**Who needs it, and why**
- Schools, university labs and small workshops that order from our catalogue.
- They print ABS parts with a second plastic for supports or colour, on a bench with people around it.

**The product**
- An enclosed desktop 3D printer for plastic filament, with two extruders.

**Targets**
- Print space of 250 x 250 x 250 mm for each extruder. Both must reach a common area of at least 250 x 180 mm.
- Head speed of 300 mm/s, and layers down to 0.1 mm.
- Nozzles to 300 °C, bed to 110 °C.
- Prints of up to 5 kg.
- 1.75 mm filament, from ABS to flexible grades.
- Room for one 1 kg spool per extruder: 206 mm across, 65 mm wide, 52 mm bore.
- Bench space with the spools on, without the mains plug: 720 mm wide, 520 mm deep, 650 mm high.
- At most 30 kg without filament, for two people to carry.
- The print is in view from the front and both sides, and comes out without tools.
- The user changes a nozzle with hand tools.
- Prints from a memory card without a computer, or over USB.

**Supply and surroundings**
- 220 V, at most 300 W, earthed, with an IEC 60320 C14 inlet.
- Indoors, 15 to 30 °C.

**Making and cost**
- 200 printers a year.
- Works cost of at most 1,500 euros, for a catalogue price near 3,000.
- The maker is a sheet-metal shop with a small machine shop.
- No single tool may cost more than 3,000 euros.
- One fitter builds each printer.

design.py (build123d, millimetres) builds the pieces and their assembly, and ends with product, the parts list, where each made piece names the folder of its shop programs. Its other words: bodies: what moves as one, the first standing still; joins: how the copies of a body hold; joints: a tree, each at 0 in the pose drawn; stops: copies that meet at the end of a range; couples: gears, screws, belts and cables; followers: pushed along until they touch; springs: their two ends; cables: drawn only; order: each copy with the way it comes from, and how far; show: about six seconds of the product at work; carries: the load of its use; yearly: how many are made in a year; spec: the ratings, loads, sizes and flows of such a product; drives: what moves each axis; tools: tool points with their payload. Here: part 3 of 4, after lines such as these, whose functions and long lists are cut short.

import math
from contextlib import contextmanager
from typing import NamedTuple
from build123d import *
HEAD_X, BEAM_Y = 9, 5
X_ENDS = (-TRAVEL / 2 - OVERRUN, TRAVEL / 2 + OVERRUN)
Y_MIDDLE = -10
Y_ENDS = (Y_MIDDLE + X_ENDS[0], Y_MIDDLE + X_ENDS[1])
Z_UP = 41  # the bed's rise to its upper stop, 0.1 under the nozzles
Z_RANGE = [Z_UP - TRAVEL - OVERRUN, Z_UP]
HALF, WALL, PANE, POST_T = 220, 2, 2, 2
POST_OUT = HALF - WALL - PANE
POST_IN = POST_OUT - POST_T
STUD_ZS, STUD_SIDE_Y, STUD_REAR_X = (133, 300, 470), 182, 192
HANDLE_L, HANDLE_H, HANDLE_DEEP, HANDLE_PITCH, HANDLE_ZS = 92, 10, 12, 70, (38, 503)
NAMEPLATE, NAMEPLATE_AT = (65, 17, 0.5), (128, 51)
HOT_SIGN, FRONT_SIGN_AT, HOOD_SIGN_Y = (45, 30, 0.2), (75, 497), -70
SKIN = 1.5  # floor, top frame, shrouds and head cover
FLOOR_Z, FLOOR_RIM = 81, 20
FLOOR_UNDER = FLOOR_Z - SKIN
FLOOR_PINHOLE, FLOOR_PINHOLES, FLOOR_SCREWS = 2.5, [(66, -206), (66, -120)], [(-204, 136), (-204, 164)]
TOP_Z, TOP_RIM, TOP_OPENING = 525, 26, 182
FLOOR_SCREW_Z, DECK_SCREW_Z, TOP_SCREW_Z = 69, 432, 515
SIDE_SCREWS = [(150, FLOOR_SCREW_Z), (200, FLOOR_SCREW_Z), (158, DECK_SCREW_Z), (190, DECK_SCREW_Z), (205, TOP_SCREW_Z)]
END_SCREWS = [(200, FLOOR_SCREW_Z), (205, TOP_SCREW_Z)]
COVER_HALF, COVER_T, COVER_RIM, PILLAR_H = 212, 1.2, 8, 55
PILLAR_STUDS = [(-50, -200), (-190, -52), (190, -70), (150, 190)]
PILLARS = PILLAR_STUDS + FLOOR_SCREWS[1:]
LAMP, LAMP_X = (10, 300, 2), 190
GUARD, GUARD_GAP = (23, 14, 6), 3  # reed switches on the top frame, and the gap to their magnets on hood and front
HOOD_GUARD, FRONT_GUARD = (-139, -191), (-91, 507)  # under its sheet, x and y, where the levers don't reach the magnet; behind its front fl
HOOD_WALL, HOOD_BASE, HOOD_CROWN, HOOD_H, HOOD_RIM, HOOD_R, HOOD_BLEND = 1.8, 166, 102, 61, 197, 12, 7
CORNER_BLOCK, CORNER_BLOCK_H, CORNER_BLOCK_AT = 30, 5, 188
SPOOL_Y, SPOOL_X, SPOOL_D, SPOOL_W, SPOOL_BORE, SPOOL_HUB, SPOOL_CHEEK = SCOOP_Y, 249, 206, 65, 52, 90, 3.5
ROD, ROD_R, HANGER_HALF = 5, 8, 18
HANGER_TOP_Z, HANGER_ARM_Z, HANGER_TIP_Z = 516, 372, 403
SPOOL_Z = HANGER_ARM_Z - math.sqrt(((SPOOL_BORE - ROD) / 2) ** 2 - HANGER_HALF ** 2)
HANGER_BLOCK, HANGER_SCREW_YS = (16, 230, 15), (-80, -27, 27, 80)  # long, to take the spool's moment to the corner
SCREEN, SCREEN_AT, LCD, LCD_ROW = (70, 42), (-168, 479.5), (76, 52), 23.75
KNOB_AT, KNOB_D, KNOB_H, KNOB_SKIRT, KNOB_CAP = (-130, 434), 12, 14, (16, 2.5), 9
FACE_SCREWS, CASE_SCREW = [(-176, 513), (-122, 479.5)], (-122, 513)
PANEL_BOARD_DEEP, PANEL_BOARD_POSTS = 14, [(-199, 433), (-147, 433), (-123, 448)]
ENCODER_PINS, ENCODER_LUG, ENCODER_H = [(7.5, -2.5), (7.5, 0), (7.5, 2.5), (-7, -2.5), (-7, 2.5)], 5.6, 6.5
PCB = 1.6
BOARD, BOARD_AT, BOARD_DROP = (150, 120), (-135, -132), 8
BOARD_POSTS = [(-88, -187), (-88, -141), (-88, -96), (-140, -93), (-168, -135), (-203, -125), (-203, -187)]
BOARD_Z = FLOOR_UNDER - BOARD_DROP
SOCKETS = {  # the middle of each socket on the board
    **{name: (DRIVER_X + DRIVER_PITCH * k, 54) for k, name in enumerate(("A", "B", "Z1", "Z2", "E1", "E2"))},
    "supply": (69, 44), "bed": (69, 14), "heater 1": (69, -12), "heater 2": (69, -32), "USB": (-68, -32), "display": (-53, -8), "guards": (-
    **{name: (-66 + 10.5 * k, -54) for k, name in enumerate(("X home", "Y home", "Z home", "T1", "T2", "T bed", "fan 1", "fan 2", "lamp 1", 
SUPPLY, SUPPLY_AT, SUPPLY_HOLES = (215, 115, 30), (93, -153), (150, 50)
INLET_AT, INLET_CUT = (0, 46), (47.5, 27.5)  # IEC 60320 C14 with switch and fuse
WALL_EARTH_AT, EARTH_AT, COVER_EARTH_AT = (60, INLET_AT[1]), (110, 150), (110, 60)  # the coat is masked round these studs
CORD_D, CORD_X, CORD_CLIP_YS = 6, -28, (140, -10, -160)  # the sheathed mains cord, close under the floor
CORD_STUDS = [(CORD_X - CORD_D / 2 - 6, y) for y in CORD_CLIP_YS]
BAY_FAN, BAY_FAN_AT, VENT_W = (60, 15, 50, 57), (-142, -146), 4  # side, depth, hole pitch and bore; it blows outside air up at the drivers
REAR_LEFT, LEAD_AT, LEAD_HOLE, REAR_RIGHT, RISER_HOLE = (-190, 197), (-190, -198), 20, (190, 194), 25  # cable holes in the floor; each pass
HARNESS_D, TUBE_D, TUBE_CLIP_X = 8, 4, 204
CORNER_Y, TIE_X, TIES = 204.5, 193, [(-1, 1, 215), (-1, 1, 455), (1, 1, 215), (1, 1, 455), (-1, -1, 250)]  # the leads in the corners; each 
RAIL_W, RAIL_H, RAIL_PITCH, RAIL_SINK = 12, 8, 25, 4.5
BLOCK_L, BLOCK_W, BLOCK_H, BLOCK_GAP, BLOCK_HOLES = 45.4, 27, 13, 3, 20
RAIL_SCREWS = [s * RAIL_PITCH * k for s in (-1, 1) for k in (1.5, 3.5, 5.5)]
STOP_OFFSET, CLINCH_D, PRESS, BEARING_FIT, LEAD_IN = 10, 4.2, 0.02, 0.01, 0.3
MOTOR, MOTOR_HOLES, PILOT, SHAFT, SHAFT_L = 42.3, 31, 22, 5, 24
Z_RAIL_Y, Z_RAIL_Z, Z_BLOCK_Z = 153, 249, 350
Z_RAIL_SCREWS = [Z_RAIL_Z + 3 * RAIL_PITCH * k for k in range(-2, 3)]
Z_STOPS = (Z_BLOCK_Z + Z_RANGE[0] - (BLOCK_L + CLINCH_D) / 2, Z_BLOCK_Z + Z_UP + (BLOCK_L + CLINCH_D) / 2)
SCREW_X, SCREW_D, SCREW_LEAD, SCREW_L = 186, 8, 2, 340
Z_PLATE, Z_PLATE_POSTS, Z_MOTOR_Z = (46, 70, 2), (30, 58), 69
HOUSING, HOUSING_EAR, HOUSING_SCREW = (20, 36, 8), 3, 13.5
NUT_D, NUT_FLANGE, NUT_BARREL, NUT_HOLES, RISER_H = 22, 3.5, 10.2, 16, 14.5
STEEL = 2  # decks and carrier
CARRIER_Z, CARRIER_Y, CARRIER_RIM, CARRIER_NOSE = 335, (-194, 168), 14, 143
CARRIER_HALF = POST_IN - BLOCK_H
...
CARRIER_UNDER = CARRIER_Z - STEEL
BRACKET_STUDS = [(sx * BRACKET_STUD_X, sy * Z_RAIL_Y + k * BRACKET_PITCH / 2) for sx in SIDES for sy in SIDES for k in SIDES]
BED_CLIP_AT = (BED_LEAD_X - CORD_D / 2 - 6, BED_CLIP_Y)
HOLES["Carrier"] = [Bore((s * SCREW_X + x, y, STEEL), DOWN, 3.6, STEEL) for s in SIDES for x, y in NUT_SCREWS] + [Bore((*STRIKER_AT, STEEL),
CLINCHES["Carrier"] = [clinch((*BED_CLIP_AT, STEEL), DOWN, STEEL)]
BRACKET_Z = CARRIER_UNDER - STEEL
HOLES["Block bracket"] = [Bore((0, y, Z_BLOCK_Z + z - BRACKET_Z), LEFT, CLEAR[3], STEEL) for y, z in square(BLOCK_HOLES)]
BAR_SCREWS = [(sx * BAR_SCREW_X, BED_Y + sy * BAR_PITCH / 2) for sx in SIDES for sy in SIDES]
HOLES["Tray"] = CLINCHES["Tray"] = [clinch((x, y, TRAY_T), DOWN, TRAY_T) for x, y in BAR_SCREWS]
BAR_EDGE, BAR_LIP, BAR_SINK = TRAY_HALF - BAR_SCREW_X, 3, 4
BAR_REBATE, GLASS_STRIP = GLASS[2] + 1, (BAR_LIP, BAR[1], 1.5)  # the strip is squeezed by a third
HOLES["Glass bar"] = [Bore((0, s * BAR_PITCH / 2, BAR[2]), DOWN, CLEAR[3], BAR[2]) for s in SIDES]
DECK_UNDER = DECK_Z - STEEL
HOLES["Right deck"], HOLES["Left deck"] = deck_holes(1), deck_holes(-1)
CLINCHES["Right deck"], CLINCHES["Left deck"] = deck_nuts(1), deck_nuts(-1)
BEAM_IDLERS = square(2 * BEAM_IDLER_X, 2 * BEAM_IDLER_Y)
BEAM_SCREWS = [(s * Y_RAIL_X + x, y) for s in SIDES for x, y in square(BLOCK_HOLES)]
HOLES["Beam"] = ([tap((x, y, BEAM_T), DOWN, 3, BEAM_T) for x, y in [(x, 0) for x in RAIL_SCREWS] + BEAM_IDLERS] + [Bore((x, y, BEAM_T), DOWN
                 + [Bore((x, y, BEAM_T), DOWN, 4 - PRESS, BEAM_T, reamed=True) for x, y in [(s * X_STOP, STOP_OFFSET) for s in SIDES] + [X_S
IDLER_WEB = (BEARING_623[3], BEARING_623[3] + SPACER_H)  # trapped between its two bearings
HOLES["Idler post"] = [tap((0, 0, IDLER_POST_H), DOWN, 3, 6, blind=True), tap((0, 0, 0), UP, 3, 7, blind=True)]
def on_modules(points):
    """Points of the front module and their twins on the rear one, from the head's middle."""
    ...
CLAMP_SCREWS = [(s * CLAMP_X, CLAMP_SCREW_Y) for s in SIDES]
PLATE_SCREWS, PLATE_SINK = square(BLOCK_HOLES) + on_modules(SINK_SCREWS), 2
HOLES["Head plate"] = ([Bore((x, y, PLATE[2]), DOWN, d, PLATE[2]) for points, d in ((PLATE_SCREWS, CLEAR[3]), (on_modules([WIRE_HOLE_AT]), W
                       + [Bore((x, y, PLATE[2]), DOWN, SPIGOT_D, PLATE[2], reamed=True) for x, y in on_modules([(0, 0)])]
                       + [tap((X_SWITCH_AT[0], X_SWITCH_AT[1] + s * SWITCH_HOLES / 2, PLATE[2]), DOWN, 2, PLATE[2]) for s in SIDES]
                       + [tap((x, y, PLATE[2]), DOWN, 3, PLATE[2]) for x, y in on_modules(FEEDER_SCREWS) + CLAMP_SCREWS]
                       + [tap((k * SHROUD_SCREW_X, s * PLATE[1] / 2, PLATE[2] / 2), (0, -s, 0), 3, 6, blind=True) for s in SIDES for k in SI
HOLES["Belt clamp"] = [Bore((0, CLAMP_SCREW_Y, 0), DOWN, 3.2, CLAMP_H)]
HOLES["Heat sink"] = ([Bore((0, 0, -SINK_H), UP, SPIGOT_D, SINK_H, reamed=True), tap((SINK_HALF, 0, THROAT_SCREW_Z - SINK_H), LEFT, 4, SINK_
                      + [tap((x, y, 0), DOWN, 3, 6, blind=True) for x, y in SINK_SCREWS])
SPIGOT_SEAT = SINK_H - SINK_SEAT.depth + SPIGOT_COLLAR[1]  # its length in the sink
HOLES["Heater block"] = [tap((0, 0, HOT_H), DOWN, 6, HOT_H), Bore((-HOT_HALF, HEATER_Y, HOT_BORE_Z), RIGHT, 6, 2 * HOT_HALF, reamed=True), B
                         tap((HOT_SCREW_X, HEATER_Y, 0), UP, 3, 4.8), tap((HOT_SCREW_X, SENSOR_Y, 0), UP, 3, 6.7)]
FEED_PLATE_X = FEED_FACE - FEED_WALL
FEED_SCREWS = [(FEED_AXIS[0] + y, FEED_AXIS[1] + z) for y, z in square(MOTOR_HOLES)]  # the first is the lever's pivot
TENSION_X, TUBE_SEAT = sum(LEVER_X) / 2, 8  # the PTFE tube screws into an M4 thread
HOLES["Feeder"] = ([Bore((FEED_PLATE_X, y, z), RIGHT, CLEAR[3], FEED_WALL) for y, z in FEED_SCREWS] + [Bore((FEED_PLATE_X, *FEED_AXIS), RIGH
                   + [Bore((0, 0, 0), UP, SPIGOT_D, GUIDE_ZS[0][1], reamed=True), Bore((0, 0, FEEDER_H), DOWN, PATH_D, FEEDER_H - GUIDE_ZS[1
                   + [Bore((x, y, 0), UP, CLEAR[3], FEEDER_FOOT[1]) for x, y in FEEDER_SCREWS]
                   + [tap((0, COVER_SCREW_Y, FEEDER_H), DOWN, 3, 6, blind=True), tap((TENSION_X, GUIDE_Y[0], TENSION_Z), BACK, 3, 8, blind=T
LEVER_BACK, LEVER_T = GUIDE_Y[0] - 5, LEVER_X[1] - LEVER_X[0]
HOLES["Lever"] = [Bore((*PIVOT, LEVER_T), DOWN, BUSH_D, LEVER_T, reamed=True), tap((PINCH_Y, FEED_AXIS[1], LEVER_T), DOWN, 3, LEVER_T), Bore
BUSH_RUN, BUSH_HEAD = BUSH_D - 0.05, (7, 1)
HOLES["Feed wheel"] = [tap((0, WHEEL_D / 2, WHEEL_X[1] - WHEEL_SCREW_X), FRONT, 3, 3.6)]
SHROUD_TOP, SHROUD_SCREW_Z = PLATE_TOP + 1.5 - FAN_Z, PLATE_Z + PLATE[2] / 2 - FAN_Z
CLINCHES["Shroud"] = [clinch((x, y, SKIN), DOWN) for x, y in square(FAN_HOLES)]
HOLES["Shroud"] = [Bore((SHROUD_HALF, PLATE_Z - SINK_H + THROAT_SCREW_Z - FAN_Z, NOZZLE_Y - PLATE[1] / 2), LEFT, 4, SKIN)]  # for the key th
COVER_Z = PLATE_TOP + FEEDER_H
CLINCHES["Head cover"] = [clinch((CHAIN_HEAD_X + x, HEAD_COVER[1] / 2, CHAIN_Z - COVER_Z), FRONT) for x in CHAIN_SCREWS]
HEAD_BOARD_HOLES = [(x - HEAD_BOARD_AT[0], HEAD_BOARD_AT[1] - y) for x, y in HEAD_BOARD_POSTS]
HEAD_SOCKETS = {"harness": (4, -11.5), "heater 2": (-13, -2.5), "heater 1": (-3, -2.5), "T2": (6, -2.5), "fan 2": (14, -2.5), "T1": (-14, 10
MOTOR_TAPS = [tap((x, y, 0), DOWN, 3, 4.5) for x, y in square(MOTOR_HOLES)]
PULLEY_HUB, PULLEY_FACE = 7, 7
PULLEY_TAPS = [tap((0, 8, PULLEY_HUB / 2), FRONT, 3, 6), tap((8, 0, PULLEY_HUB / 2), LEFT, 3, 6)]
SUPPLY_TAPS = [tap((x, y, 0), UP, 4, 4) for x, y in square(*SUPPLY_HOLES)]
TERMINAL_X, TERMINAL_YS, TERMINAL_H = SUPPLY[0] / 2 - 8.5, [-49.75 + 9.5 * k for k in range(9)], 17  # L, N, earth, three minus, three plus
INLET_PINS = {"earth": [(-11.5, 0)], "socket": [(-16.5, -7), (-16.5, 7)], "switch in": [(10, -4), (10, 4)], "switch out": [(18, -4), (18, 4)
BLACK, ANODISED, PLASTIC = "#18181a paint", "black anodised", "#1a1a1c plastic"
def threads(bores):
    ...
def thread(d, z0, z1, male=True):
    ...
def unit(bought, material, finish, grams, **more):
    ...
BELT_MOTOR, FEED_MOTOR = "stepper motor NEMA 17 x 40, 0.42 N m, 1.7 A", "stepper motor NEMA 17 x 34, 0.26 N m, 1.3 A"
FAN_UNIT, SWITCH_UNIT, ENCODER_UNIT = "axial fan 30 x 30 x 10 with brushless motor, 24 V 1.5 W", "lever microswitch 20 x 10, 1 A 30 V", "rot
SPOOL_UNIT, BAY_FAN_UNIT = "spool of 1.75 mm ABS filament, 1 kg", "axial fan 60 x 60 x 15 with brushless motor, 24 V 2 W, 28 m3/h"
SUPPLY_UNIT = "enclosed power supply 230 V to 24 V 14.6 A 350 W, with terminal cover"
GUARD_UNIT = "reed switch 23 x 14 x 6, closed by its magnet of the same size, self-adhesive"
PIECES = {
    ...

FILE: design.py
    "Belt motor": unit(BELT_MOTOR, "laminated steel", BLACK, 271, threads=threads(MOTOR_TAPS)), "Belt motor shaft": unit(BELT_MOTOR, "steel", "steel", 9),
    "Feed motor": unit(FEED_MOTOR, "laminated steel", BLACK, 212, threads=threads(MOTOR_TAPS)), "Feed motor shaft": unit(FEED_MOTOR, "steel", "steel", 8),
    "Pulley": unit("timing pulley GT2, 20 teeth, 6 mm belt, bore 5", "aluminium", "aluminium", 6, threads=threads(PULLEY_TAPS)),
    "Nozzle": unit("nozzle M6, 0.4 mm, for 1.75 mm filament", "brass", "brass", 2.2, threads=[thread(6, 5, NOZZLE_L)]),
    "Cartridge heater": unit("cartridge heater 6 x 20, 24 V 40 W", "stainless steel 304", "stainless steel", 4),
    "Thermistor": unit("cartridge thermistor 3 x 15, NTC 100 k, to 350 C", "stainless steel 304", "stainless steel", 0.7),
    "Fan frame": unit(FAN_UNIT, "PBT", PLASTIC, 5.2), "Fan rotor": unit(FAN_UNIT, "PBT", PLASTIC, 3.6),
    "Bay fan frame": unit(BAY_FAN_UNIT, "PBT", PLASTIC, 22), "Bay fan rotor": unit(BAY_FAN_UNIT, "PBT", PLASTIC, 16),
    "Switch": unit(SWITCH_UNIT, "PBT", PLASTIC, 1.8), "Switch lever": unit(SWITCH_UNIT, "stainless steel 301", "stainless steel", 0.2),
    "Guard switch": unit(GUARD_UNIT, "PBT", PLASTIC, 3), "Guard magnet": unit(GUARD_UNIT, "PBT", PLASTIC, 4),
    "Hot sign": unit("warning sign for hot surfaces, with the words hot nozzles and bed, 45 x 30, self-adhesive", "PC", "#f2c200 plastic", 0.3),
    "Glass": unit("toughened glass {} x {} x {}".format(*GLASS), "glass", "clear", 962),
    "Bed heater": unit("silicone heating mat 24 V 220 W with thermistor and thermal fuse 152 C, self-adhesive", "silicone", "#8c2a1c rubber", 165),
    "Supply": unit(SUPPLY_UNIT, "aluminium", "aluminium", 760, threads=threads(SUPPLY_TAPS)), "Terminal cover": unit(SUPPLY_UNIT, "PC", "clear", 2),
    "Inlet": unit("IEC C14 inlet with switch and 4 A fuse, snap-in for 2 mm, 10 A 250 V", "PA6", PLASTIC, 28),
    "Lamp": unit("LED strip 24 V 3 W, cool white, 300 long, self-adhesive", "FR4", "white plastic", 6),
    "LCD": unit("graphic LCD module 128 x 64, ST7920, 5 V, backlit", "glass", "#6fe3f0 plastic", 45),
    "Encoder": unit(ENCODER_UNIT, "zinc", "zinc", 3.5), "Encoder shaft": unit(ENCODER_UNIT, "aluminium", "aluminium", 1.5),
    "Knob": unit(f"control knob for shaft 6 mm D, {KNOB_D} x {KNOB_H}, black", "ABS", PLASTIC, 2.4),
    "Spool": unit(SPOOL_UNIT, "PS", "#f4601e plastic", 250, prop=True), "Winding": unit(SPOOL_UNIT, "ABS", "#101012 plastic", 1000, prop=True),
}
PIECES["Throat"]["threads"] = [thread(6, 0, THROAT_LOW)]

# ---------------------------------------------------------------- assembly, in the order of building
# Screws and nuts on gantry, head and bed carrier take medium threadlocker, but for the hot ends and the settings.

PLACES, BODIES, JOINS, JOINTS, STEPS = {}, {"frame": []}, [], [], [[]]
COUPLES, STOPS, FOLLOWERS, SPRINGS, DRIVES = [], [], [], [], []
HERE, TURNED = Location(), Rot(0, 0, 180)
HAND = {-1: "left", 1: "right"}


def at(point, z=UP, x=None):
    return Plane(point, x_dir=x, z_dir=z).location


def spot(place, point=(0, 0, 0)):
    return [round(v, 4) for v in (place * Pos(point)).position]


def way(place, direction=UP):
    return [round(v, 4) for v in (place * Pos(direction)).position - place.position]


def copies(name, places, body="frame"):
    known = PLACES.setdefault(name, [])
    names = [f"{name}-{len(known) + k + 1}" for k in range(len(places))]
    known += places
    BODIES.setdefault(body, []).extend(names)
    return names


def put(names, side, travel, **more):
    STEPS[-1].append({"put": names, "from": list(side), "travel": travel, **more})


def fit(name, *places, body="frame", side=UP, travel=40, join=None, **more):
    """Adds copies of a piece; each comes in from that side of its own."""
    names, sides = copies(name, places, body), [tuple(way(place, side)) for place in places]
    for s in dict.fromkeys(sides):
        put([n for n, own in zip(names, sides) if own == s], s, travel, **more)
    JOINS.extend([n, *join] for n in names if join)
    return names[0] if len(names) == 1 else names


def fit_unit(place, fixed, moving, side=UP, travel=40):
    """The two parts of a bought unit, each as (name, body)."""
    names = [copies(name, [place], body)[0] for name, body in (fixed, moving)]
    put(names, way(place, side), travel)
    return names


@contextmanager
def group(name, side, travel):
    STEPS.append([])
    yield
    steps = STEPS.pop()
    STEPS[-1].append({"group": name, "steps": steps})
    put(["@" + name], side, travel)


def hinge(name, on, place, **more):
    JOINTS.append({"name": name, "type": "hinge", "on": on, "moves": name, "at": spot(place), "axis": way(place), **more})
    return name


def slide(name, on, moves, point, axis, ends, **more):
    JOINTS.append({"name": name, "type": "slide", "on": on, "moves": moves, "at": list(point), "axis": list(axis), "range": list(ends), **more})


def pattern(place, points, z=0, side=UP):
    return [place * at((x, y, z), side) for x, y, *_ in points]


X_RANGE, Y_RANGE = [x - HEAD_X for x in X_ENDS], [y - BEAM_Y for y in Y_ENDS]
BEAM, HEAD = Pos(0, BEAM_Y, 0), Pos(HEAD_X, BEAM_Y, 0)
slide("Y", "frame", "beam", (0, BEAM_Y, BEAM_Z), BACK, Y_RANGE)
slide("X", "beam", "head", (HEAD_X, BEAM_Y, PLATE_Z), RIGHT, X_RANGE)
slide("Z", "frame", "bed", (0, 0, Z_BLOCK_Z), UP, Z_RANGE)

def fit_rail(place, block_at, names, bodies, screws, washer=0):
    """A rail with its block, which is pushed aside where it covers a screw."""
    rail, carriage = copies(names[0], [place], bodies[0])[0], copies(names[1], [place * Pos(block_at, 0, 0)], bodies[1])[0]
    put([rail, carriage], way(place), 30)
    for x in screws:
        covered = abs(x - block_at) < (BLOCK_L + 6) / 2
        aside = {"aside": {carriage: way(place, (block_at - x and x - RAIL_PITCH - 2 - block_at, 0, 0))}} if covered else {}
        seat = place * Pos(x, 0, RAIL_H - RAIL_SINK)
        if washer:
            fit("Spring washer", seat, body=bodies[0], travel=20, **aside)
        fit("Cap screw M3x8", seat * Pos(0, 0, washer), body=bodies[0], travel=20, **aside)
    return carriage


def fit_sheet(name, place, body="frame"):
    """A piece of sheet with its clinch nuts."""
    sheet = fit(name, place, body=body)
    fit("Clinch nut", *[place * at(Vector(b.at) + Vector(b.along) * b.depth, b.along) for b in CLINCHES[name]], body=body, travel=20, join=(sheet, "press"))
    return sheet


def fit_switch(axis, place, body, side=UP):
    lever = hinge(f"{axis} switch", body, place * at((*SWITCH_HINGE, SWITCH_T / 2), DOWN), range=[0, SWITCH_SWING])
    return fit_unit(place, ("Switch", body), ("Switch lever", lever), side, 20)[1]


def fit_623(place, inner, outer, side):
    return fit_unit(place, ("623 inner ring", inner), ("623 outer ring", outer), side, 15)[1]


def fit_idler(name, point, body):
    """On a spacer: a bearing in each end of the idler, a second spacer between their inner rings, and the screw through all."""
    place = Pos(*point, IDLER_Z)
    fit("Idler spacer", place * Pos(0, 0, -SPACER_H), body=body)
    with group(name, UP, 30):
        wheel = fit("Idler", place, body=hinge(name, body, place))
        lower = fit_623(place, body, name, DOWN)
        fit("Idler spacer", place * Pos(0, 0, IDLER_WEB[0]), body=body)
        upper = fit_623(place * Pos(0, 0, IDLER_WEB[1]), body, name, UP)
    JOINS.extend([outer, wheel, "press"] for outer in (lower, upper))
    fit("Cap screw M3x16", place * Pos(0, 0, IDLER_H), body=body)


def fit_earth(place, *stacks):
    """On a stud: a toothed washer, then each stack of ring terminals, turned by their angles, under a nut of its own."""
    lugs, z = [], 0.5
    fit("Toothed washer", place)
    for angles in stacks:
        for angle in angles:
            lugs.append(place * Pos(0, 0, z) * Rot(0, 0, angle))
            fit("Earth lug", lugs[-1])
            z += 0.8
        fit("Nut M4", place * Pos(0, 0, z))
        z += NUT[4][1]
    return lugs


def fit_clip(name, *places, body="frame", fastener="Nut M3"):
    fit(name, *places, body=body)
    fit(fastener, *[place * Pos(0, 0, 2) for place in places], body=body)


def fit_washers(fastener, places, path, body="frame"):
    for name, z in (("Wide washer", 0), (fastener, WIDE_WASHER[2])):
        STEPS[-1].append({"put": copies(name, [place * Pos(0, 0, z) for place in places], body), "path": path})


# The floor, with the electronics bay under it
FLOOR = Pos(0, 0, FLOOR_UNDER)
floor = fit_sheet("Floor", FLOOR)
fit("Standoff M3x10", *pattern(FLOOR, Z_PLATE_AT, SKIN, DOWN), side=DOWN, travel=15, join=(floor, "press"))
fit("Stud M3x8", *pattern(FLOOR, PILLAR_STUDS + CORD_STUDS, SKIN, DOWN), side=DOWN, travel=15, join=(floor, "press"))
fit("Stud M4x12", *pattern(FLOOR, [EARTH_AT], SKIN, DOWN), side=DOWN, travel=15, join=(floor, "press"))
for name, hole in (("Riser grommet", REAR_RIGHT), ("Lead grommet", LEAD_AT), ("Lead grommet", REAR_LEFT)):
    fit(name, FLOOR * Pos(hole), join=(floor, "snap"))
FLOOR_LUGS = fit_earth(FLOOR * at((*EARTH_AT, 0), DOWN, BACK), [0, 180])
fit_clip("Cord clip", *[FLOOR * at((*p, 0), DOWN, RIGHT) for p in CORD_STUDS])
fit("Floor screw", *pattern(FLOOR, FLOOR_SCREWS, SKIN))
MOTOR_CLIP = FLOOR * at((*FLOOR_SCREWS[0], 0), DOWN, RIGHT)
fit_clip("Tube clip", MOTOR_CLIP)
POWER = FLOOR * at((*SUPPLY_AT, 0), DOWN, LEFT)
fit_unit(POWER, ("Supply", "frame"), ("Terminal cover", "frame"))
fit("Cap screw M4x5", *pattern(FLOOR, SUPPLY_SCREWS, SKIN))
fit("Board standoff", *pattern(HERE, BOARD_POSTS, BOARD_Z), side=DOWN)
fit("Nut M3", *pattern(FLOOR, BOARD_POSTS, SKIN))
MAIN = at((*BOARD_AT, BOARD_Z), DOWN, RIGHT)
fit("Main board", MAIN)
fit("Button screw M3x6", *pattern(MAIN, BOARD_HOLES, PCB))
fit("Pillar", *pattern(FLOOR, PILLARS, 0, DOWN), travel=70)

# Z drives
Z_MOTORS, z_units = {s: at((s * SCREW_X, 0, Z_MOTOR_Z), UP, (0, -s, 0)) for s in SIDES}, {}
for s in SIDES:
    foot, rotor = Pos(s * SCREW_X, 0, 0), hinge(f"{HAND[s]} screw", "frame", Z_MOTORS[s])
    with group(f"{HAND[s]} Z drive", DOWN, SCREW_L + 20):
        z_units[s] = fit_unit(Z_MOTORS[s], ("Z motor", "frame"), ("Lead screw", rotor))
        fit("Z motor plate", foot * Pos(0, 0, Z_MOTOR_Z), travel=SCREW_L + 10)
        fit("Cap screw M3x6", *pattern(foot, square(MOTOR_HOLES), Z_MOTOR_Z + Z_PLATE[2]))
    fit("Cap screw M3x6", *pattern(foot, square(*Z_PLATE_POSTS), Z_MOTOR_Z, DOWN), travel=60)
    with group(f"{HAND[s]} screw bearing", UP, SCREW_L):
        housing = fit("Bearing housing", foot * Pos(0, 0, FLOOR_Z))
        inner, outer = fit_unit(foot * Pos(0, 0, FLOOR_Z + HOUSING[2] - BEARING_688[3]), ("688 inner ring", rotor), ("688 outer ring", "frame"))
    JOINS += [[outer, housing, "press"], [inner, z_units[s][1], "press"]]  # the inner ring is a push fit, from which the screw can be drawn
    fit("Button screw M3x6", *pattern(foot, [(0, k * HOUSING_SCREW) for k in SIDES], FLOOR_Z + HOUSING_EAR))


def frame_screws(z):
    """The screws through the posts at that height."""
    places = [at((sx * POST_OUT, sy * y, z), (sx, 0, 0)) for y, h in SIDE_SCREWS if h == z for sx in SIDES for sy in SIDES]
    fit("Button screw M3x6" if z == DECK_SCREW_Z else "Button screw M3x5", *places, *[at((sx * x, sy * POST_OUT, z), (0, sy, 0)) for x, h in END_SCREWS if h == z for sx in SIDES for sy in SIDES])


# Posts with the Z rails
posts = {}
for name, sx, sy in (("Right post", 1, 1), ("Left post", -1, 1), ("Left post", 1, -1), ("Display post", -1, -1)):
    with group(f"{HAND[sx]} {'rear' if sy > 0 else 'front'} post", (sx, 0, 0), 80):
        posts[sx, sy] = fit_sheet(name, HERE if sy > 0 else TURNED)
        low, high = fit("Standoff M3x8", *[at((sx * POST_OUT, sy * (Z_RAIL_Y + STOP_OFFSET), z), (-sx, 0, 0)) for z in Z_STOPS], side=DOWN, travel=15, join=(posts[sx, sy], "press"))
        carriage = fit_rail(at((sx * POST_IN, sy * Z_RAIL_Y, Z_RAIL_Z), (-sx, 0, 0), UP), Z_BLOCK_Z - Z_RAIL_Z, ("Z rail", "Z block"), ("frame", "bed"), [z - Z_RAIL_Z for z in Z_RAIL_SCREWS], washer=1)
        fit("Block bracket", at((sx * CARRIER_HALF, sy * Z_RAIL_Y, BRACKET_Z), UP, (sx, 0, 0)), body="bed", side=LEFT)
        fit("Button screw M3x5", *[at((sx * (CARRIER_HALF - STEEL), sy * Z_RAIL_Y + y, Z_BLOCK_Z + z), (-sx, 0, 0)) for y, z in square(BLOCK_HOLES)], body="bed")
STOPS += [{"joint": "Z", "at": end, "between": [carriage, stop]} for end, stop in zip(Z_RANGE, (low, high))]
frame_screws(FLOOR_SCREW_Z)
for (sx, sy), angle in (((1, 1), 0), ((-1, 1), 90), ((-1, -1), 180), ((1, -1), 270)):
    fit("Foot", Rot(0, 0, angle), side=DOWN, join=(posts[sx, sy], "glue"))

# Bed
STRIKER_Z, RISERS = Z_SWITCH_Z - SWITCH_PRESSED - Z_UP - CAP[4][1], {s: Pos(s * SCREW_X, 0, CARRIER_Z) for s in SIDES}
with group("carrier", UP, 230):
    carrier = fit_sheet("Carrier", Pos(0, 0, CARRIER_UNDER), body="bed")
    fit("Stud M3x8", *pattern(HERE, BRACKET_STUDS, CARRIER_Z, DOWN), body="bed", side=DOWN, travel=15, join=(carrier, "press"))
    fit_clip("Cord clip", Pos(*BED_CLIP_AT, CARRIER_Z), body="bed", fastener="Button screw M3x6")
    fit("Nut M4", Pos(*STRIKER_AT, CARRIER_Z), body="bed")
    striker = fit("Cap screw M4x25", Pos(*STRIKER_AT, STRIKER_Z), body="bed")
    fit("Nut M4", at((*STRIKER_AT, CARRIER_UNDER), DOWN), body="bed")
    for riser in RISERS.values():
        fit("Nut riser", riser, body="bed")
        fit("Cap screw M3x8", *pattern(riser, NUT_SCREWS, -STEEL, DOWN), body="bed")
for s in SIDES:  # these nuts are tightened last, when top frame and walls are on and the bed has been run up and down
    fit_washers("Nut M3", pattern(HERE, [p for p in BRACKET_STUDS if s * p[0] > 0], BRACKET_Z, DOWN), [[0, 0, -30], [-s * 80, 0, 0]], "bed")
for s, riser in RISERS.items():
    nut = fit("Lead nut", riser * Pos(0, 0, RISER_H), body="bed", travel=90)
    fit("Cap screw M3x10", *pattern(riser, NUT_SCREWS, RISER_H + NUT_FLANGE), body="bed")
    COUPLES.append({"follows": f"{HAND[s]} screw", "drive": "Z", "ratio": -360 / SCREW_LEAD, "between": [z_units[s][1], nut], "unit": True})
DRIVES.append({"joint": "Z", "by": z_units[-1], "rated": 300, "peak": 400, "speed": 10})
fit("Bed spring", *pattern(HERE, LEVELLERS, CARRIER_Z), body="bed")
BED = Pos(0, BED_Y, TRAY_Z - TRAY_T)
with group("bed", UP, 200):
    tray = fit_sheet("Tray", Pos(0, 0, TRAY_Z - TRAY_T), body="bed")
    fit("Stud M4x40", *pattern(HERE, LEVELLERS, TRAY_Z, DOWN), body="bed", side=DOWN, travel=50, join=(tray, "press"))
    mat = fit("Bed heater", BED, body="bed", side=DOWN, join=(tray, "glue"))
    fit("Bed pad", BED * Pos(0, 0, -MAT[2] - PAD[2]), body="bed", side=DOWN, join=(mat, "glue"))
    glass = fit("Glass", BED * Pos(0, 0, TRAY_T), body="bed")
    for s, turn in ((1, HERE), (-1, TURNED)):
        with group(f"{HAND[s]} glass bar", UP, 30):
            seat = BED * turn * Pos(BAR_SCREW_X, 0, TRAY_T)
            bar = fit("Glass bar", seat, body="bed")
            fit("Glass strip", seat * Pos(BAR_EDGE - BAR[0] + BAR_LIP / 2, 0, BAR_REBATE - GLASS_STRIP[2]), body="bed", side=DOWN, join=(bar, "glue"))
    fit("Cap screw M3x8", *pattern(HERE, BAR_SCREWS, TRAY_Z + BAR[2] - BAR_SINK), body="bed")
fit("Thumb nut", *pattern(HERE, LEVELLERS, CARRIER_UNDER, DOWN), body="bed")

# Decks with the Y rails and the belt motors
BELT_MOTORS, belt_units = {s: at((s * MOTOR_X, MOTOR_Y, DECK_UNDER), UP, (0, -s, 0)) for s in SIDES}, {}
Y_SWITCH, Z_SWITCH = Pos(*Y_SWITCH_AT, DECK_Z), at((-DECK_IN - STEEL - SWITCH_T, Z_SWITCH_Y, Z_SWITCH_Z), RIGHT, FRONT)
SWITCH_SCREWS = [(s * SWITCH_HOLES / 2, 0) for s in SIDES]
for s in (1, -1):
    with group(f"{HAND[s]} deck", UP, 170):
        shelf = fit_sheet(f"{HAND[s].title()} deck", Pos(0, 0, DECK_UNDER))
        front, rear = fit("Standoff M3x8", *[Pos(s * (Y_RAIL_X - STOP_OFFSET), y, DECK_UNDER) for y in Y_STOPS], side=DOWN, travel=15, join=(shelf, "press"))
        carriage = fit_rail(at((s * Y_RAIL_X, Y_MIDDLE, DECK_Z), UP, BACK), BEAM_Y - Y_MIDDLE, ("Rail", "Block"), ("frame", "beam"), RAIL_SCREWS)
        rotor = hinge(f"{HAND[s]} pulley", "frame", BELT_MOTORS[s])
        belt_units[s] = fit_unit(BELT_MOTORS[s], ("Belt motor", "frame"), ("Belt motor shaft", rotor), DOWN, 50)
        fit("Cap screw M3x6", *pattern(BELT_MOTORS[s], square(MOTOR_HOLES), STEEL))
        hub = BELT_MOTORS[s] * Pos(0, 0, BELT_Z - PULLEY_FACE / 2 - PULLEY_HUB - 1 - DECK_UNDER)
        fit("Pulley", hub, body=rotor)
        fit("Set screw M3x4", hub * at((0, SHAFT / 2 - 0.5 + 4, PULLEY_HUB / 2), BACK), hub * at((SHAFT / 2 + 4, 0, PULLEY_HUB / 2), RIGHT), body=rotor, travel=8)
        fit("Idler post", Pos(s * FRONT_IDLER_X, FRONT_IDLER_Y, DECK_Z))
        fit("Cap screw M3x8", at((s * FRONT_IDLER_X, FRONT_IDLER_Y, DECK_UNDER), DOWN))
        fit_idler(f"{HAND[s]} front idler", (s * FRONT_IDLER_X, FRONT_IDLER_Y), "frame")
        if s < 0:
            FOLLOWERS.append({"joint": "Y switch", "between": [fit_switch("Y", Y_SWITCH, "frame"), carriage], "toward": -1})
            fit("Cap screw M2x10", *pattern(Y_SWITCH, SWITCH_SCREWS, SWITCH_T))
            fit("Nut M2", *pattern(Y_SWITCH, SWITCH_SCREWS, -STEEL, DOWN), travel=10)
            fit("Cap screw M2x10", *pattern(Z_SWITCH, SWITCH_SCREWS, SWITCH_T + STEEL))
            FOLLOWERS.append({"joint": "Z switch", "between": [fit_switch("Z", Z_SWITCH, "frame", DOWN), striker], "toward": -1})
            fit("Nut M2", *pattern(Z_SWITCH, SWITCH_SCREWS, 0, DOWN), travel=10)
STOPS += [{"joint": "Y", "at": end, "between": [carriage, stop]} for end, stop in zip(Y_RANGE, (front, rear))]
frame_screws(DECK_SCREW_Z)

# Beam
with group("beam", UP, 110):
    beam = fit("Beam", BEAM * Pos(0, 0, BEAM_Z), body="beam")
    pins = fit("Stop pin", *[BEAM * Pos(s * X_STOP, STOP_OFFSET, BEAM_Z) for s in SIDES], body="beam", join=(beam, "press"))
    striker = fit("Striker pin", BEAM * Pos(*X_STRIKER_AT, BEAM_Z), body="beam", join=(beam, "press"))
    carriage = fit_rail(BEAM * Pos(0, 0, BEAM_TOP), HEAD_X, ("Rail", "Block"), ("beam", "head"), RAIL_SCREWS)
STOPS += [{"joint": "X", "at": end, "between": [carriage, stop]} for end, stop in zip(X_RANGE, pins)]
fit("Button screw M3x8", *pattern(BEAM, BEAM_SCREWS, BEAM_TOP), body="beam")
for k, (x, y) in enumerate(BEAM_IDLERS):
    fit_idler(f"beam idler {k + 1}", (x, BEAM_Y + y), "beam")
for sx, sy, z in TIES:
    tie = copies("Cable tie", [at((sx * TIE_X, sy * POST_IN, z), (0, -sy, 0), RIGHT)])
    STEPS[-1].append({"put": tie, "path": [[0, -sy, 0], [-sx * 80, 0, 0]]})
    JOINS.append([*tie, posts[sx, sy], "glue"])

# Head
MODULES = {n: HEAD * turn * Pos(0, -NOZZLE_Y, 0) for n, turn in ((1, HERE), (2, TURNED))}
SUNK_Z, X_SWITCH, nozzles, cartridges = PLATE_TOP - PLATE_SINK, HEAD * at((*X_SWITCH_AT, PLATE_TOP), UP, BACK), [], []
with group("head", UP, 130):
    plate = fit("Head plate", HEAD * Pos(0, 0, PLATE_Z), body="head")
    fit("Head grommet", *pattern(HEAD, on_modules([WIRE_HOLE_AT]), PLATE_Z), body="head", travel=10, join=(plate, "snap"))
    fit("Belt clamp", *[HEAD * Pos(s * CLAMP_X, 0, PLATE_Z) for s in SIDES], body="head", side=DOWN)
    fit("Cap screw M3x16", *pattern(HEAD, CLAMP_SCREWS, PLATE_Z - CLAMP_H, DOWN), body="head")
    FOLLOWERS.append({"joint": "X switch", "between": [fit_switch("X", X_SWITCH, "head"), striker], "toward": -1})
    fit("Cap screw M2x10", *pattern(X_SWITCH, SWITCH_SCREWS, SWITCH_T), body="head")
    for n, module in MODULES.items():
        with group(f"heat sink {n}", DOWN, 40):
            sink = fit("Heat sink", module * Pos(0, 0, PLATE_Z), body="head")
            fit("Filament guide", module * Pos(0, 0, PLATE_Z - SPIGOT_SEAT), body="head", side=DOWN, travel=60, join=(sink, "press"))
        fit("Button screw M3x8", *pattern(module, SINK_SCREWS, SUNK_Z), body="head")
        hot = module * Pos(0, 0, HOT_Z)
        fit("Throat", hot * Pos(0, 0, HOT_H - THROAT_LOW), body="head", side=DOWN)
        fit("Set screw M4x5", module * at((SHANK_D / 2 + 5, 0, PLATE_Z - SINK_H + THROAT_SCREW_Z), RIGHT), body="head")
        fit("Heater block", hot, body="head", side=DOWN)
        nozzles.append(fit("Nozzle", module * Pos(0, 0, NOZZLE_Z), body="head", side=DOWN))
        cartridges.append(fit("Cartridge heater", hot * at((-HOT_HALF, HEATER_Y, HOT_BORE_Z), RIGHT), body="head", side=DOWN))
        fit("Thermistor", hot * at((-HOT_HALF, SENSOR_Y, HOT_BORE_Z), RIGHT), body="head", side=DOWN)
        fit("Set screw M3x4", *[hot * at((HOT_SCREW_X, y, HOT_BORE_Z - r - 4), DOWN) for y, r in ((HEATER_Y, 3), (SENSOR_Y, 1.5))], body="head")
fit("Button screw M3x6", *pattern(HEAD, square(BLOCK_HOLES), SUNK_Z), body="head")
# One toothed belt runs in an H from clamp to clamp. Each pulley has a ratio for X and one for Y, which add up: the left turns by X + Y, the right by X - Y
BELT_ENDS = {s: HEAD * Pos(s * CLAMP_X, -BELT_RUN, BELT_Z) for s in SIDES}
STEPS[-1].append({"put": copies("Belt start", [BELT_ENDS[-1]], "head") + copies("Belt end", [BELT_ENDS[1]], "head"), "in_place": "threaded"})
DEGREES_A_MM = 360 / (PULLEY_TEETH * BELT_PITCH)
COUPLES += [{"follows": f"{HAND[s]} pulley", "drive": axis, "ratio": sign * DEGREES_A_MM, "cable": True} for s, axis, sign in ((-1, "Y", 1), (-1, "X", 1), (1, "X", 1), (1, "Y", -1))]
DRIVES += [{"joint": joint, "by": belt_units[s], "rated": 52, "peak": 93, "speed": 300, "with": other} for joint, s, other in (("X", -1, "Y"), ("Y", 1, "X"))]  # two motors of 0.3 N m in microsteps

FEED_MOTORS, FANS = {}, {}
for n, module in MODULES.items():
    base = module * Pos(0, 0, PLATE_TOP)
    FEED_MOTORS[n] = base * at((FEED_FACE, *FEED_AXIS), LEFT, DOWN)
    wheel, lever = hinge(f"E{n}", "head", FEED_MOTORS[n]), hinge(f"lever {n}", "head", base * at((LEVER_X[0], *PIVOT), RIGHT), range=[0, LEVER_SWING])
    with group(f"feeder {n}", UP, 80):
        feeder = fit("Feeder", base, body="head")
        motor = fit_unit(FEED_MOTORS[n], ("Feed motor", "head"), ("Feed motor shaft", wheel), DOWN, 50)
        fit("Button screw M3x6", *[base * at((FEED_PLATE_X + PLATE_SINK, y, z), LEFT) for y, z in FEED_SCREWS[1:]], body="head")
        hub = FEED_MOTORS[n] * Pos(0, 0, FEED_FACE - WHEEL_X[1])
        fit("Feed wheel", hub, body=wheel)
        fit("Set screw M3x4", hub * at((0, SHAFT / 2 - 0.5 + 4, WHEEL_X[1] - WHEEL_SCREW_X), BACK), body=wheel, travel=20)
        roller = base * at((-BEARING_623[3] / 2, PINCH_Y, FEED_AXIS[1]), RIGHT)
        with group(f"lever {n}", way(base, FRONT), 30):
            arm = fit("Lever", base * at((LEVER_X[0], 0, 0), RIGHT, BACK), body=lever)
            fit("Idler spacer", roller * Pos(0, 0, BEARING_623[3]), body=lever, side=DOWN)
            fit_623(roller, lever, hinge(f"pinch roller {n}", lever, roller), DOWN)
            fit("Cap screw M3x10", roller * at((0, 0, 0), DOWN), body=lever)
        pivot = base * at((FEED_PLATE_X - BUSH_L - BUSH_HEAD[1], *PIVOT), RIGHT)
        fit("Lever bush", pivot, body="head", side=DOWN)
        fit("Cap screw M3x14", pivot * at((0, 0, 0), DOWN), body="head")
        seat = base * at((TENSION_X, LEVER_BACK, TENSION_Z), FRONT)
        spring, end = fit("Lever spring", seat, body="head"), seat * Pos(0, 0, LEVER_SPRING["fitted_length"])
        fit("Cap screw M3x20", end, body="head")
    fit("Cap screw M3x10", *pattern(base, FEEDER_SCREWS, FEEDER_FOOT[1]), body="head", travel=60)
    SPRINGS.append({"copy": spring, "from": [lever, spot(seat)], "to": ["head", spot(end)]})
    STOPS.append({"joint": lever, "at": 0, "between": [arm, feeder]})
    DRIVES.append({"joint": wheel, "by": motor, "rated": 0.13, "peak": 0.24, "speed": 420})  # 40 mm of filament a second
for n, module in MODULES.items():
    shroud = module * at((0, NOZZLE_Y - PLATE[1] / 2, FAN_Z), FRONT, RIGHT)
    with group(f"shroud {n}", way(shroud), 50):
        fit_sheet("Shroud", shroud, body="head")
    fit("Button screw M3x6", *pattern(shroud, [(s * SHROUD_SCREW_X, SHROUD_SCREW_Z) for s in SIDES], SKIN), body="head")
    FANS[n] = shroud * Pos(0, 0, SKIN)
    fan = fit_unit(FANS[n], ("Fan frame", "head"), ("Fan rotor", hinge(f"fan {n}", "head", FANS[n])))
    fit("Fan screw", *pattern(FANS[n], square(FAN_HOLES), FAN_T), body="head")
    DRIVES.append({"joint": f"fan {n}", "by": fan, "rated": 0.0005, "peak": 0.001, "speed": 48000})
COVER = HEAD * Pos(0, 0, COVER_Z)
JUNCTION = COVER * at((*HEAD_BOARD_AT, SKIN - 8), DOWN, RIGHT)
with group("head cover", UP, 60):
    cover = fit_sheet("Head cover", COVER, body="head")
    fit("Standoff M3x8", *pattern(COVER, HEAD_BOARD_POSTS, SKIN, DOWN), body="head", side=DOWN, travel=15, join=(cover, "press"))
    fit("Head board", JUNCTION, body="head")
    fit("Button screw M3x6", *pattern(JUNCTION, HEAD_BOARD_HOLES, PCB), body="head")
fit("Button screw M3x6", *pattern(COVER, on_modules([(0, COVER_SCREW_Y)]), SKIN), body="head")

# Top frame
HANGERS = [Pos(0, SPOOL_Y, 0) * turn for turn in (HERE, TURNED)]
HANGER_SEATS, CORNERS = [side * Pos(POST_IN - SKIN, 0, HANGER_TOP_Z) for side in HANGERS], square(2 * CORNER_BLOCK_AT)
HARNESS_CLIP = at((ANCHOR_CLIP_X, ANCHOR_Y, CHAIN_Z + CLIP_REACH), FRONT, DOWN)
CHAIN_ENDS = {"frame": at((CHAIN_FIXED_X, ANCHOR_Y - CHAIN_H / 2, CHAIN_Z), DOWN, RIGHT), "head": HEAD * Pos(CHAIN_HEAD_X, (HEAD_COVER[1] + CHAIN_H) / 2, CHAIN_Z)}
with group("top frame", UP, 50):
    top = fit_sheet("Top frame", Pos(0, 0, TOP_UNDER))
    fit("Corner block", *[Pos(x, y, TOP_Z) for x, y in CORNERS])
    fit("Button screw M3x6", *pattern(HERE, CORNERS, TOP_UNDER, DOWN))
    fit("Hanger block", *HANGER_SEATS, side=DOWN)
    fit("Button screw M3x8", *[seat * at((SKIN, y, 0), RIGHT) for seat in HANGER_SEATS for y in HANGER_SCREW_YS])
    fit("Lamp", *[at((s * LAMP_X, 0, TOP_UNDER), DOWN, RIGHT) for s in SIDES], join=(top, "glue"))
    GUARDS = [at((*HOOD_GUARD, TOP_UNDER), DOWN, RIGHT), at((FRONT_GUARD[0], SKIN - POST_IN, FRONT_GUARD[1]), BACK, RIGHT)]
    fit("Guard switch", *GUARDS, join=(top, "glue"))
    with group("chain anchor", FRONT, 30):
        fit_sheet("Chain anchor", at((0, POST_IN - SKIN, 0), FRONT, RIGHT))
        fit_clip("Harness clip", HARNESS_CLIP, fastener="Button screw M3x6")
    fit_washers("Button screw M3x6", [at((s * ANCHOR_SCREW_X, ANCHOR_Y, ANCHOR_SCREW_Z), FRONT) for s in SIDES], [[0, -40, 0]])
    fit_clip("Tube clip", *[side * at((TUBE_CLIP_X, TUBE_CLIP_OFFSET, TOP_Z), UP, FRONT) for side in HANGERS], fastener="Button screw M3x8")
frame_screws(TOP_SCREW_Z)
STEPS[-1].append({"put": copies("Chain start", [CHAIN_ENDS["frame"]]) + copies("Chain end", [CHAIN_ENDS["head"]], "head"), "path": [[-130, 0, 0], [0, -60, 0], [0, 0, 70]]})
for body, end in CHAIN_ENDS.items():
    fit("Button screw M3x5", *[end * at((x, CHAIN_FLOOR - CHAIN_H / 2, 0), BACK) for x in CHAIN_SCREWS], body=body, travel=20)
tie = copies("Chain tie", [CHAIN_ENDS["head"] * Pos(CHAIN_END_L + CHAIN_TONGUE[0] / 2, 0, 0)], "head")
STEPS[-1].append({"put": tie, "in_place": "tied"})
JOINS.append([*tie, "Chain end-1", "tie"])

# Display
FACE = at((0, -HALF, 0), FRONT, RIGHT)
PANEL = at((0, PANEL_BOARD_DEEP - HALF, 0), BACK, LEFT)
with group("display case", FRONT, 50):
    case = fit("Display case", FACE)
    fit("Insert", FACE * Pos(FACE_SCREWS[1]), join=(case, "press"))
fit("Button screw M3x8", FACE * Pos(*CASE_SCREW, -2.5))
DIAL = FACE * Pos(*KNOB_AT, ENCODER_H - PANEL_BOARD_DEEP)
with group("display", FRONT, 50):
    face = fit("Display face", FACE)
    fit("Standoff M3x16", *pattern(FACE, PANEL_BOARD_POSTS, WALL, DOWN), side=DOWN, travel=25, join=(face, "press"))
    with group("display board", BACK, 40):
        board = fit("Display board", PANEL)
        fit("LCD", FACE * Pos(*SCREEN_AT, -PANEL_BOARD_DEEP), join=(board, "solder"))
        encoder, spindle = fit_unit(DIAL, ("Encoder", "frame"), ("Encoder shaft", hinge("knob", "frame", DIAL)))
    fit("Button screw M3x6", *pattern(FACE, PANEL_BOARD_POSTS, -PANEL_BOARD_DEEP - PCB, DOWN))
JOINS.append([encoder, board, "solder"])
fit("Button screw M3x12", FACE * Pos(*FACE_SCREWS[0], WALL))
fit("Button screw M3x6", FACE * Pos(*FACE_SCREWS[1], WALL))
fit("Knob", DIAL * Pos(0, 0, 10.5), body="knob", join=(spindle, "press"))

# Walls, each with its pane
for name, outward, across, studs in (("Right", RIGHT, BACK, SIDE_STUDS), ("Left", LEFT, BACK, SIDE_STUDS), ("Rear", BACK, RIGHT, REAR_STUDS)):
    out = Vector(outward)
    normal = Vector(across).cross(Vector(UP))
    mid, s = at(out * (HALF - WALL), normal, across), round(normal.dot(out))  # between wall and pane; s: which way is out
    with group(f"{name.lower()} wall", outward, 30):
        wall = fit(f"{name} wall", mid * Pos(0, 0, min(0, s * WALL)))
        fit("Stud M4x10", *pattern(mid, both(studs, 4), s * WALL, (0, 0, -s)), side=DOWN, travel=15, join=(wall, "press"))
        if name == "Rear":
            fit("Stud M4x12", at((WALL_EARTH_AT[0], HALF, WALL_EARTH_AT[1]), FRONT), side=DOWN, travel=15, join=(wall, "press"))
        fit("Wall spacer", *pattern(mid, both(studs, 4), 0, (0, 0, -s)), travel=15)
        fit(f"{name} pane", mid * Pos(0, 0, min(0, -s * PANE)), side=(0, 0, -s))
    for k in SIDES:
        nuts = copies("Nut M4" if name == "Rear" else "Dome nut", pattern(mid, [(k * x, z) for x, z in studs], -s * (PANE + POST_T), (0, 0, -s)))
        STEPS[-1].append({"put": nuts, "path": [list(out * -36), list(Vector(across) * -k * 60)]})

INLET = at((INLET_AT[0], HALF, INLET_AT[1]), BACK, LEFT)
fit("Inlet", INLET, join=(wall, "snap"))
WALL_LUGS = fit_earth(at((WALL_EARTH_AT[0], HALF - WALL, WALL_EARTH_AT[1]), FRONT, LEFT), [0], [180, 0])  # the inlet's earth has a nut of its own
COVER_UNDER = FLOOR_UNDER - PILLAR_H - COVER_T
BLOWER = at((*BAY_FAN_AT, COVER_UNDER + COVER_T + BAY_FAN[1]), DOWN, LEFT)
with group("bottom cover", DOWN, 40):
    bottom, stud = fit("Bottom cover", Pos(0, 0, COVER_UNDER)), Pos(*COVER_EARTH_AT, COVER_UNDER)
    fit("Stud M4x10", stud, side=DOWN, travel=15, join=(bottom, "press"))
    fit("Stud M4x20", *pattern(HERE, BAY_FAN_STUDS, COVER_UNDER), side=DOWN, travel=25, join=(bottom, "press"))
    COVER_LUGS = fit_earth(stud * Pos(0, 0, COVER_T), [90])
    fan = fit_unit(BLOWER, ("Bay fan frame", "frame"), ("Bay fan rotor", hinge("bay fan", "frame", BLOWER)), DOWN)
    fit("Nut M4", *pattern(BLOWER, square(BAY_FAN[2]), 0, DOWN))
DRIVES.append({"joint": "bay fan", "by": fan, "rated": 0.002, "peak": 0.004, "speed": 24000})
fit("Button screw M3x6", *pattern(HERE, PILLARS, COVER_UNDER, DOWN))

# Hangers and spool
hanger, _ = fit("Hanger", *HANGERS, side=RIGHT)
for seat in HANGER_SEATS:
    grubs = copies("Set screw M4x5", [seat * at((-HANGER_BLOCK[0] / 2, s * HANGER_HALF, -ROD / 2 - 5), DOWN) for s in SIDES])
    STEPS[-1].append({"put": grubs, "path": [[0, 0, -15], way(seat, (-50, 0, 0))]})
REEL = at((SPOOL_X, SPOOL_Y, SPOOL_Z), RIGHT, UP)
spool, winding = copies("Spool", [REEL]) + copies("Winding", [REEL])
LIFT = (HANGER_ARM_Z + HANGER_TIP_Z) / 2 - 2.5 - SPOOL_Z
STEPS[-1].append({"put": [spool, winding], "path": [[0, 0, LIFT], [100, 0, 0]]})
JOINS.append([spool, hanger, "rests"])

# The front panel hangs on two tapered pins, and four magnets draw it to the posts; four more hold the hood on the top frame
DOOR = FACE * Pos(0, 0, -WALL)
with group("front", FRONT, 40):
    door = fit("Front panel", DOOR, body="front")
    fit("Stud M4x10", *pattern(FACE, both(FRONT_PINS, 4), 0, DOWN), body="front", side=DOWN, travel=15, join=(door, "press"))
    pane = fit("Front pane", DOOR * Pos(0, 0, -PANE), body="front", side=DOWN)
    fit("Guide pin", *pattern(DOOR, both(FRONT_PINS, 4), 0, DOWN), body="front")
    fit("Handle", *[FACE * Pos(0, z) for z in HANDLE_ZS], body="front")
    fit("Pane bush", *pattern(DOOR, both(HANDLE_SCREWS, 3), 0, DOWN), body="front")
    fit("Sunk screw", *pattern(DOOR, both(HANDLE_SCREWS, 3), -PANE_BUSH_H, DOWN), body="front")
    fit("Magnet", *pattern(DOOR, both(MAGNETS, 10), 0, DOWN), body="front", join=(door, "glue"))
    fit("Nameplate", FACE * Pos(NAMEPLATE_AT), body="front", join=(door, "glue"))
    fit("Hot sign", FACE * Pos(*FRONT_SIGN_AT, 0), body="front", join=(door, "glue"))
    fit("Guard magnet", DOOR * at((FRONT_GUARD[0], FRONT_GUARD[1] - GUARD[1] - GUARD_GAP, -PANE), DOWN, RIGHT), body="front", join=(pane, "glue"))
slide("front", "frame", "front", (0, -HALF, STUD_ZS[1]), FRONT, (0, 40), loose=True)
with group("hood", UP, 40):
    hood = fit("Hood", Pos(0, 0, TOP_Z), body="hood")
    fit("Hood magnet", *pattern(HERE, [b.at for b in HOLES["Hood"]], TOP_Z), body="hood", travel=10, join=(hood, "glue"))
    fit("Hot sign", Pos(0, HOOD_SIGN_Y, TOP_Z + HOOD_H + HOOD_WALL), body="hood", join=(hood, "glue"))
    fit("Guard magnet", at((HOOD_GUARD[0], HOOD_GUARD[1] + GUARD[1] / 2 + GUARD_GAP, TOP_Z - GUARD[1] / 2), BACK, RIGHT), body="hood", side=BACK, join=(hood, "glue"))  # on edge, in the top frame's opening
slide("hood", "frame", "hood", (0, 0, TOP_Z), UP, (0, 80), loose=True)

# ---------------------------------------------------------------- belt, tubes and wiring


def cable(d, finish, *legs):
    """Each leg is a body and the corners of the way on it; a corner is rounded to a radius of three diameters."""
    through = []
    for body, *corners in legs:
        points = [Vector(*p) for p in corners]
        ways = [(b - a).normalized() for a, b in zip(points, points[1:])]
        stations = [(points[0], ways[0])]
        for corner, before, after in zip(points[1:], ways, ways[1:]):
            back = 3 * d * math.tan(math.radians(before.get_angle(after)) / 2)
            stations += [(corner - before * back, before), (corner + after * back, after)]
        through += [[body, [round(v, 2) for v in p], [round(v, 3) for v in w]] for p, w in stations + [(points[-1], ways[-1])]]
    return {"d": d, "finish": finish, "through": through}


def twin(d, finish, spread, *legs):
    """Two wires side by side, which part by spread at their last corner."""
    wires = []
    for s in SIDES:
        moved = [[body, *[Vector(*p) + Vector(1, 1, 1) * s * 0.36 * d for p in corners]] for body, *corners in legs]
        moved[-1][-1] = Vector(*legs[-1][-1]) + Vector(*spread) * s
        wires.append(cable(d, finish, *moved))
    return wires


def belt_strip(z):
    """The GT2 belt, 6 wide and 2090 long, lies in an H from one clamp to the other."""
    def half(s):
        idler, far, reach = s * BEAM_IDLER_X, s * FRONT_IDLER_X, IDLER_D / 2 + BELT_T / 2
        inner, sheave = idler + s * reach, PULLEY_R + BELT_T / 2 - BELT_LAND
        return [("head", HEAD_X + s * (CLAMP_X + CLAMP_HALF), BEAM_Y - BELT_RUN, (s, 0)), ("beam", idler, BEAM_Y - BEAM_IDLER_Y + reach, (s, 0)), ("beam", inner, BEAM_Y - BEAM_IDLER_Y, (0, -1)),
                ("frame", far - s * reach, FRONT_IDLER_Y, (0, -1)), ("frame", far, FRONT_IDLER_Y - reach, (s, 0)), ("frame", far + s * reach, FRONT_IDLER_Y, (0, 1)),
                ("frame", s * (MOTOR_X + sheave), MOTOR_Y, (0, 1)), (f"{HAND[s]} pulley", s * MOTOR_X, MOTOR_Y + sheave, (-s, 0)), ("frame", s * (MOTOR_X - sheave), MOTOR_Y, (0, -1)),
                ("beam", inner, BEAM_Y + BEAM_IDLER_Y, (0, -1)), ("beam", idler, BEAM_Y + BEAM_IDLER_Y - reach, (-s, 0))]
    stations = half(-1) + [(body, x, y, (-u, -v)) for body, x, y, (u, v) in reversed(half(1))]
    return {"d": BELT_T, "finish": "black rubber", "through": [[body, [round(x, 2), round(y, 2), z], [*heading, 0]] for body, x, y, heading in stations]}


def chain(d, finish, out=0, up=0):
    """From the frame's end link to the head's: two straight runs, and the bend between them; out and up count from the chain's middle."""
    (x0, y0, z), (x1, y1, _) = (spot(end) for end in CHAIN_ENDS.values())
    straight = CHAIN_LINKS * CHAIN_PITCH - math.pi * (y0 - y1) / 2
    bend, y0, y1, z = (round(v, 2) for v in ((x0 + x1 - straight) / 2, y0 + out, y1 - out, z + up))
    return {"d": d, "finish": finish, "through": [["frame", [x0, y0, z], list(LEFT)], ["frame", [bend, y0, z], list(LEFT)], ["head", [bend, y1, z], list(RIGHT)], ["head", [x1, y1, z], list(RIGHT)]]}


def socket(name, lane):
    """From a plug on the main board down to its lane in the bay."""
    x, y, z = spot(MAIN, (*SOCKETS[name], PCB + 2))
    return [(x, y, z), (x, y, lane)]


def head_socket(name, lane):
    """From a plug on the head board down to its lane under the cover."""
    x, y, z = spot(JUNCTION, (*HEAD_SOCKETS[name], PCB + 2))
    return [(x, y, z), (x, y, lane)]


def terminal(k, lane_x):
    x, y, z = spot(POWER, (SUPPLY[0] / 2 - 2, TERMINAL_YS[k], TERMINAL_H - 4))
    return [(lane_x, y, z), (x, y, z)]


def barrel(lug, out=12):
    """Out of a ring terminal."""
    return [spot(lug, (18 + gap, 0, 2.2)) for gap in (0, out)]


def motor_plug(place, length, out=14):
    return [spot(place, (0, -MOTOR / 2 - 5 - gap, 4.5 - length)) for gap in (out, 0)]


def riser(hole, dx, dy, lane):
    """Along the bay, and up through a grommet."""
    x, y = hole[0] + dx, hole[1] + dy
    return [(x, y, lane), (x, y, FLOOR_Z + 30)]


def trunk(lane, dx, dy, corner_x):
    """The leads to the rear right corner lie on each other, low in the bay, and rise side by side."""
    return [(TRUNK_X, TRUNK_Y, lane), (130, TRUNK_Y, lane), (REAR_RIGHT[0] + dx, 100, lane), *riser(REAR_RIGHT, dx, dy, lane), (corner_x, CORNER_Y, TIED_Z)]


def to_trunk(name, lane):
    start = socket(name, lane)
    return start + [(TRUNK_X, start[0][1], lane)]


BELT_T, SHEATH, WIRE_D, THIN_D, SIGNAL_D, MOTOR_LEAD_D = 1.4, "black rubber", 2.4, 1.1, 2.2, 3.5
LIVE, NEUTRAL, GREEN_YELLOW = "brown plastic", "blue plastic", "#b5c42a plastic"
BOTTOM_LANE, LOW_LANE, HIGH_LANE, BED_LANE, TOP_LANE, TIED_Z = 29.5, 34, 40, 48, 52.5, 180
TRUNK_X, TRUNK_Y, CORD_Z, CORD_YS = -84, 30, FLOOR_UNDER - CORD_D / 2 - 1, (152, -172)
SPLICE, BED_SPLICE = (TRUNK_X, -50, HIGH_LANE), (TRUNK_X, -50, BED_LANE)  # where the head's and the bed's leads enter their sleeves
BREAKOUT = spot(CHAIN_ENDS["head"], (CHAIN_END_L + CHAIN_TONGUE[0], 0, 0))  # and where they leave it
INLET_TABS = [[spot(INLET, (x, y, -32 - gap)) for gap in (0, 14)] for x, y in INLET_PINS["switch out"] + INLET_PINS["earth"]]

# Supply rails
#   mains: 220 V 1.4 A from the inlet, through its 4 A fuse and two-pole switch, to the supply's covered terminals: insulated receptacles, and a sheathed cord 3 x 0.75 in three clips, 19 or more over the signal lanes
#   earth: from the inlet to a stud in the rear wall, and on to supply, floor and bottom cover; posts and side walls are bonded metal to metal by screws, studs and steel spacers, on masked seats;
#          the front panel lies outside the earthed bay
#   24 V: 14.6 A from the supply to the main board, through its 15 A fuse; 3 A for each cartridge; 1 A, resettable, for fans and lamps; the mains switch cuts all drives and heaters;
#          the controller heats the bed first, then the cartridges by turns, with the bed at 80 % or less: 176 + 40 = 216 W
#   5 V: 0.5 A from the board's step-down module, for controller, display and card
# Loads and sensors
#   belt motors (1.7 A peak): DRV8825 drivers A and B, four-core leads up the rear corners; every driver has a heat sink and lies over the bay fan, which runs whenever the supply does
#   Z motors (1.7 A peak): drivers Z1 and Z2, four-core leads in the bay
#   feed motors (1.7 A peak, 1.2 A rms): drivers E1 and E2, four-core leads in the head's harness, to the motors' own sockets
#   cartridges (1.7 A): MOSFETs heater 1 and 2; fans: MOSFETs fan 1 and 2; thermistors: inputs T1 and T2; X home switch: input X home; each plugs into the head board, and that into the harness
#   the head's harness: 22 high-flex cores of 0.25 mm2, 1.1 across; its sleeve stops in both end links, so that the pairs bend one by one in the chain; a clip holds it on the frame, a tie on the head
#   bed (9.2 A, with its thermal fuse): MOSFET bed; its thermistor: input T bed; one lead 2 x 1.5 and 2 x 0.25, clamped on the carrier
#   Y and Z home switches: inputs Y and Z home, two-core leads; LED strips: lamp 1 and 2; display board: ten-core lead up the front left corner
#   guard switches of hood and front: in series on one two-core lead from socket guards, which feeds the sleep pins of all six drivers; the controller reads it too, and after closing waits for the knob
# The free loops are cut to length: guide tubes 420, which stand up in the hood, and the bed's loop 230, which stands behind the carrier; they are drawn by the shortest way
CABLES = [belt_strip(BELT_Z + (BELT_W - BELT_T) * (k / 3 - 0.5)) for k in range(4)]
CABLES.append(chain(CHAIN_H, PLASTIC))
CABLES += [chain(SIGNAL_D, SHEATH, PAIR_PITCH * (1 - k // PAIR_ROW), PAIR_PITCH * (k % PAIR_ROW - (PAIR_ROW - 1) / 2)) for k in range(PAIRS)]
CABLES += [cable(WIRE_D, colour, ("frame", *[spot(INLET, (*tab, z)) for tab, z in ((a, -32), (a, -43), (b, -43), (b, -32))]))
           for a, b, colour in zip(INLET_PINS["socket"], INLET_PINS["switch in"], (LIVE, NEUTRAL))]
CABLES.append(cable(CORD_D, SHEATH, ("frame", *[(CORD_X, y, CORD_Z) for y in CORD_YS])))
for k, (start, colour, dx) in enumerate(zip([*INLET_TABS[:2], [*barrel(WALL_LUGS[2], 8), (34, 175, 62)]], (LIVE, NEUTRAL, GREEN_YELLOW), (-1.5, 0, 1.5))):
    x, (rear, front), end = CORD_X + dx, CORD_YS, terminal(k, CORD_X + dx)
    CABLES += [cable(WIRE_D, colour, ("frame", *start, (x, rear + 12, CORD_Z), (x, rear, CORD_Z))), cable(WIRE_D, colour, ("frame", (x, front, CORD_Z), (x, end[0][1] + 8, CORD_Z), *end))]
CABLES += [cable(WIRE_D, GREEN_YELLOW, ("frame", *INLET_TABS[2], (26, 174, INLET_AT[1]), (26, 205, INLET_AT[1]), *barrel(WALL_LUGS[0], 8)[::-1])),
           cable(WIRE_D, GREEN_YELLOW, ("frame", *barrel(WALL_LUGS[1]), *barrel(FLOOR_LUGS[0])[::-1])),
           cable(WIRE_D, GREEN_YELLOW, ("frame", *barrel(FLOOR_LUGS[1]), (EARTH_AT[0] - 70, 105, 50), *barrel(COVER_LUGS[0])[::-1]))]
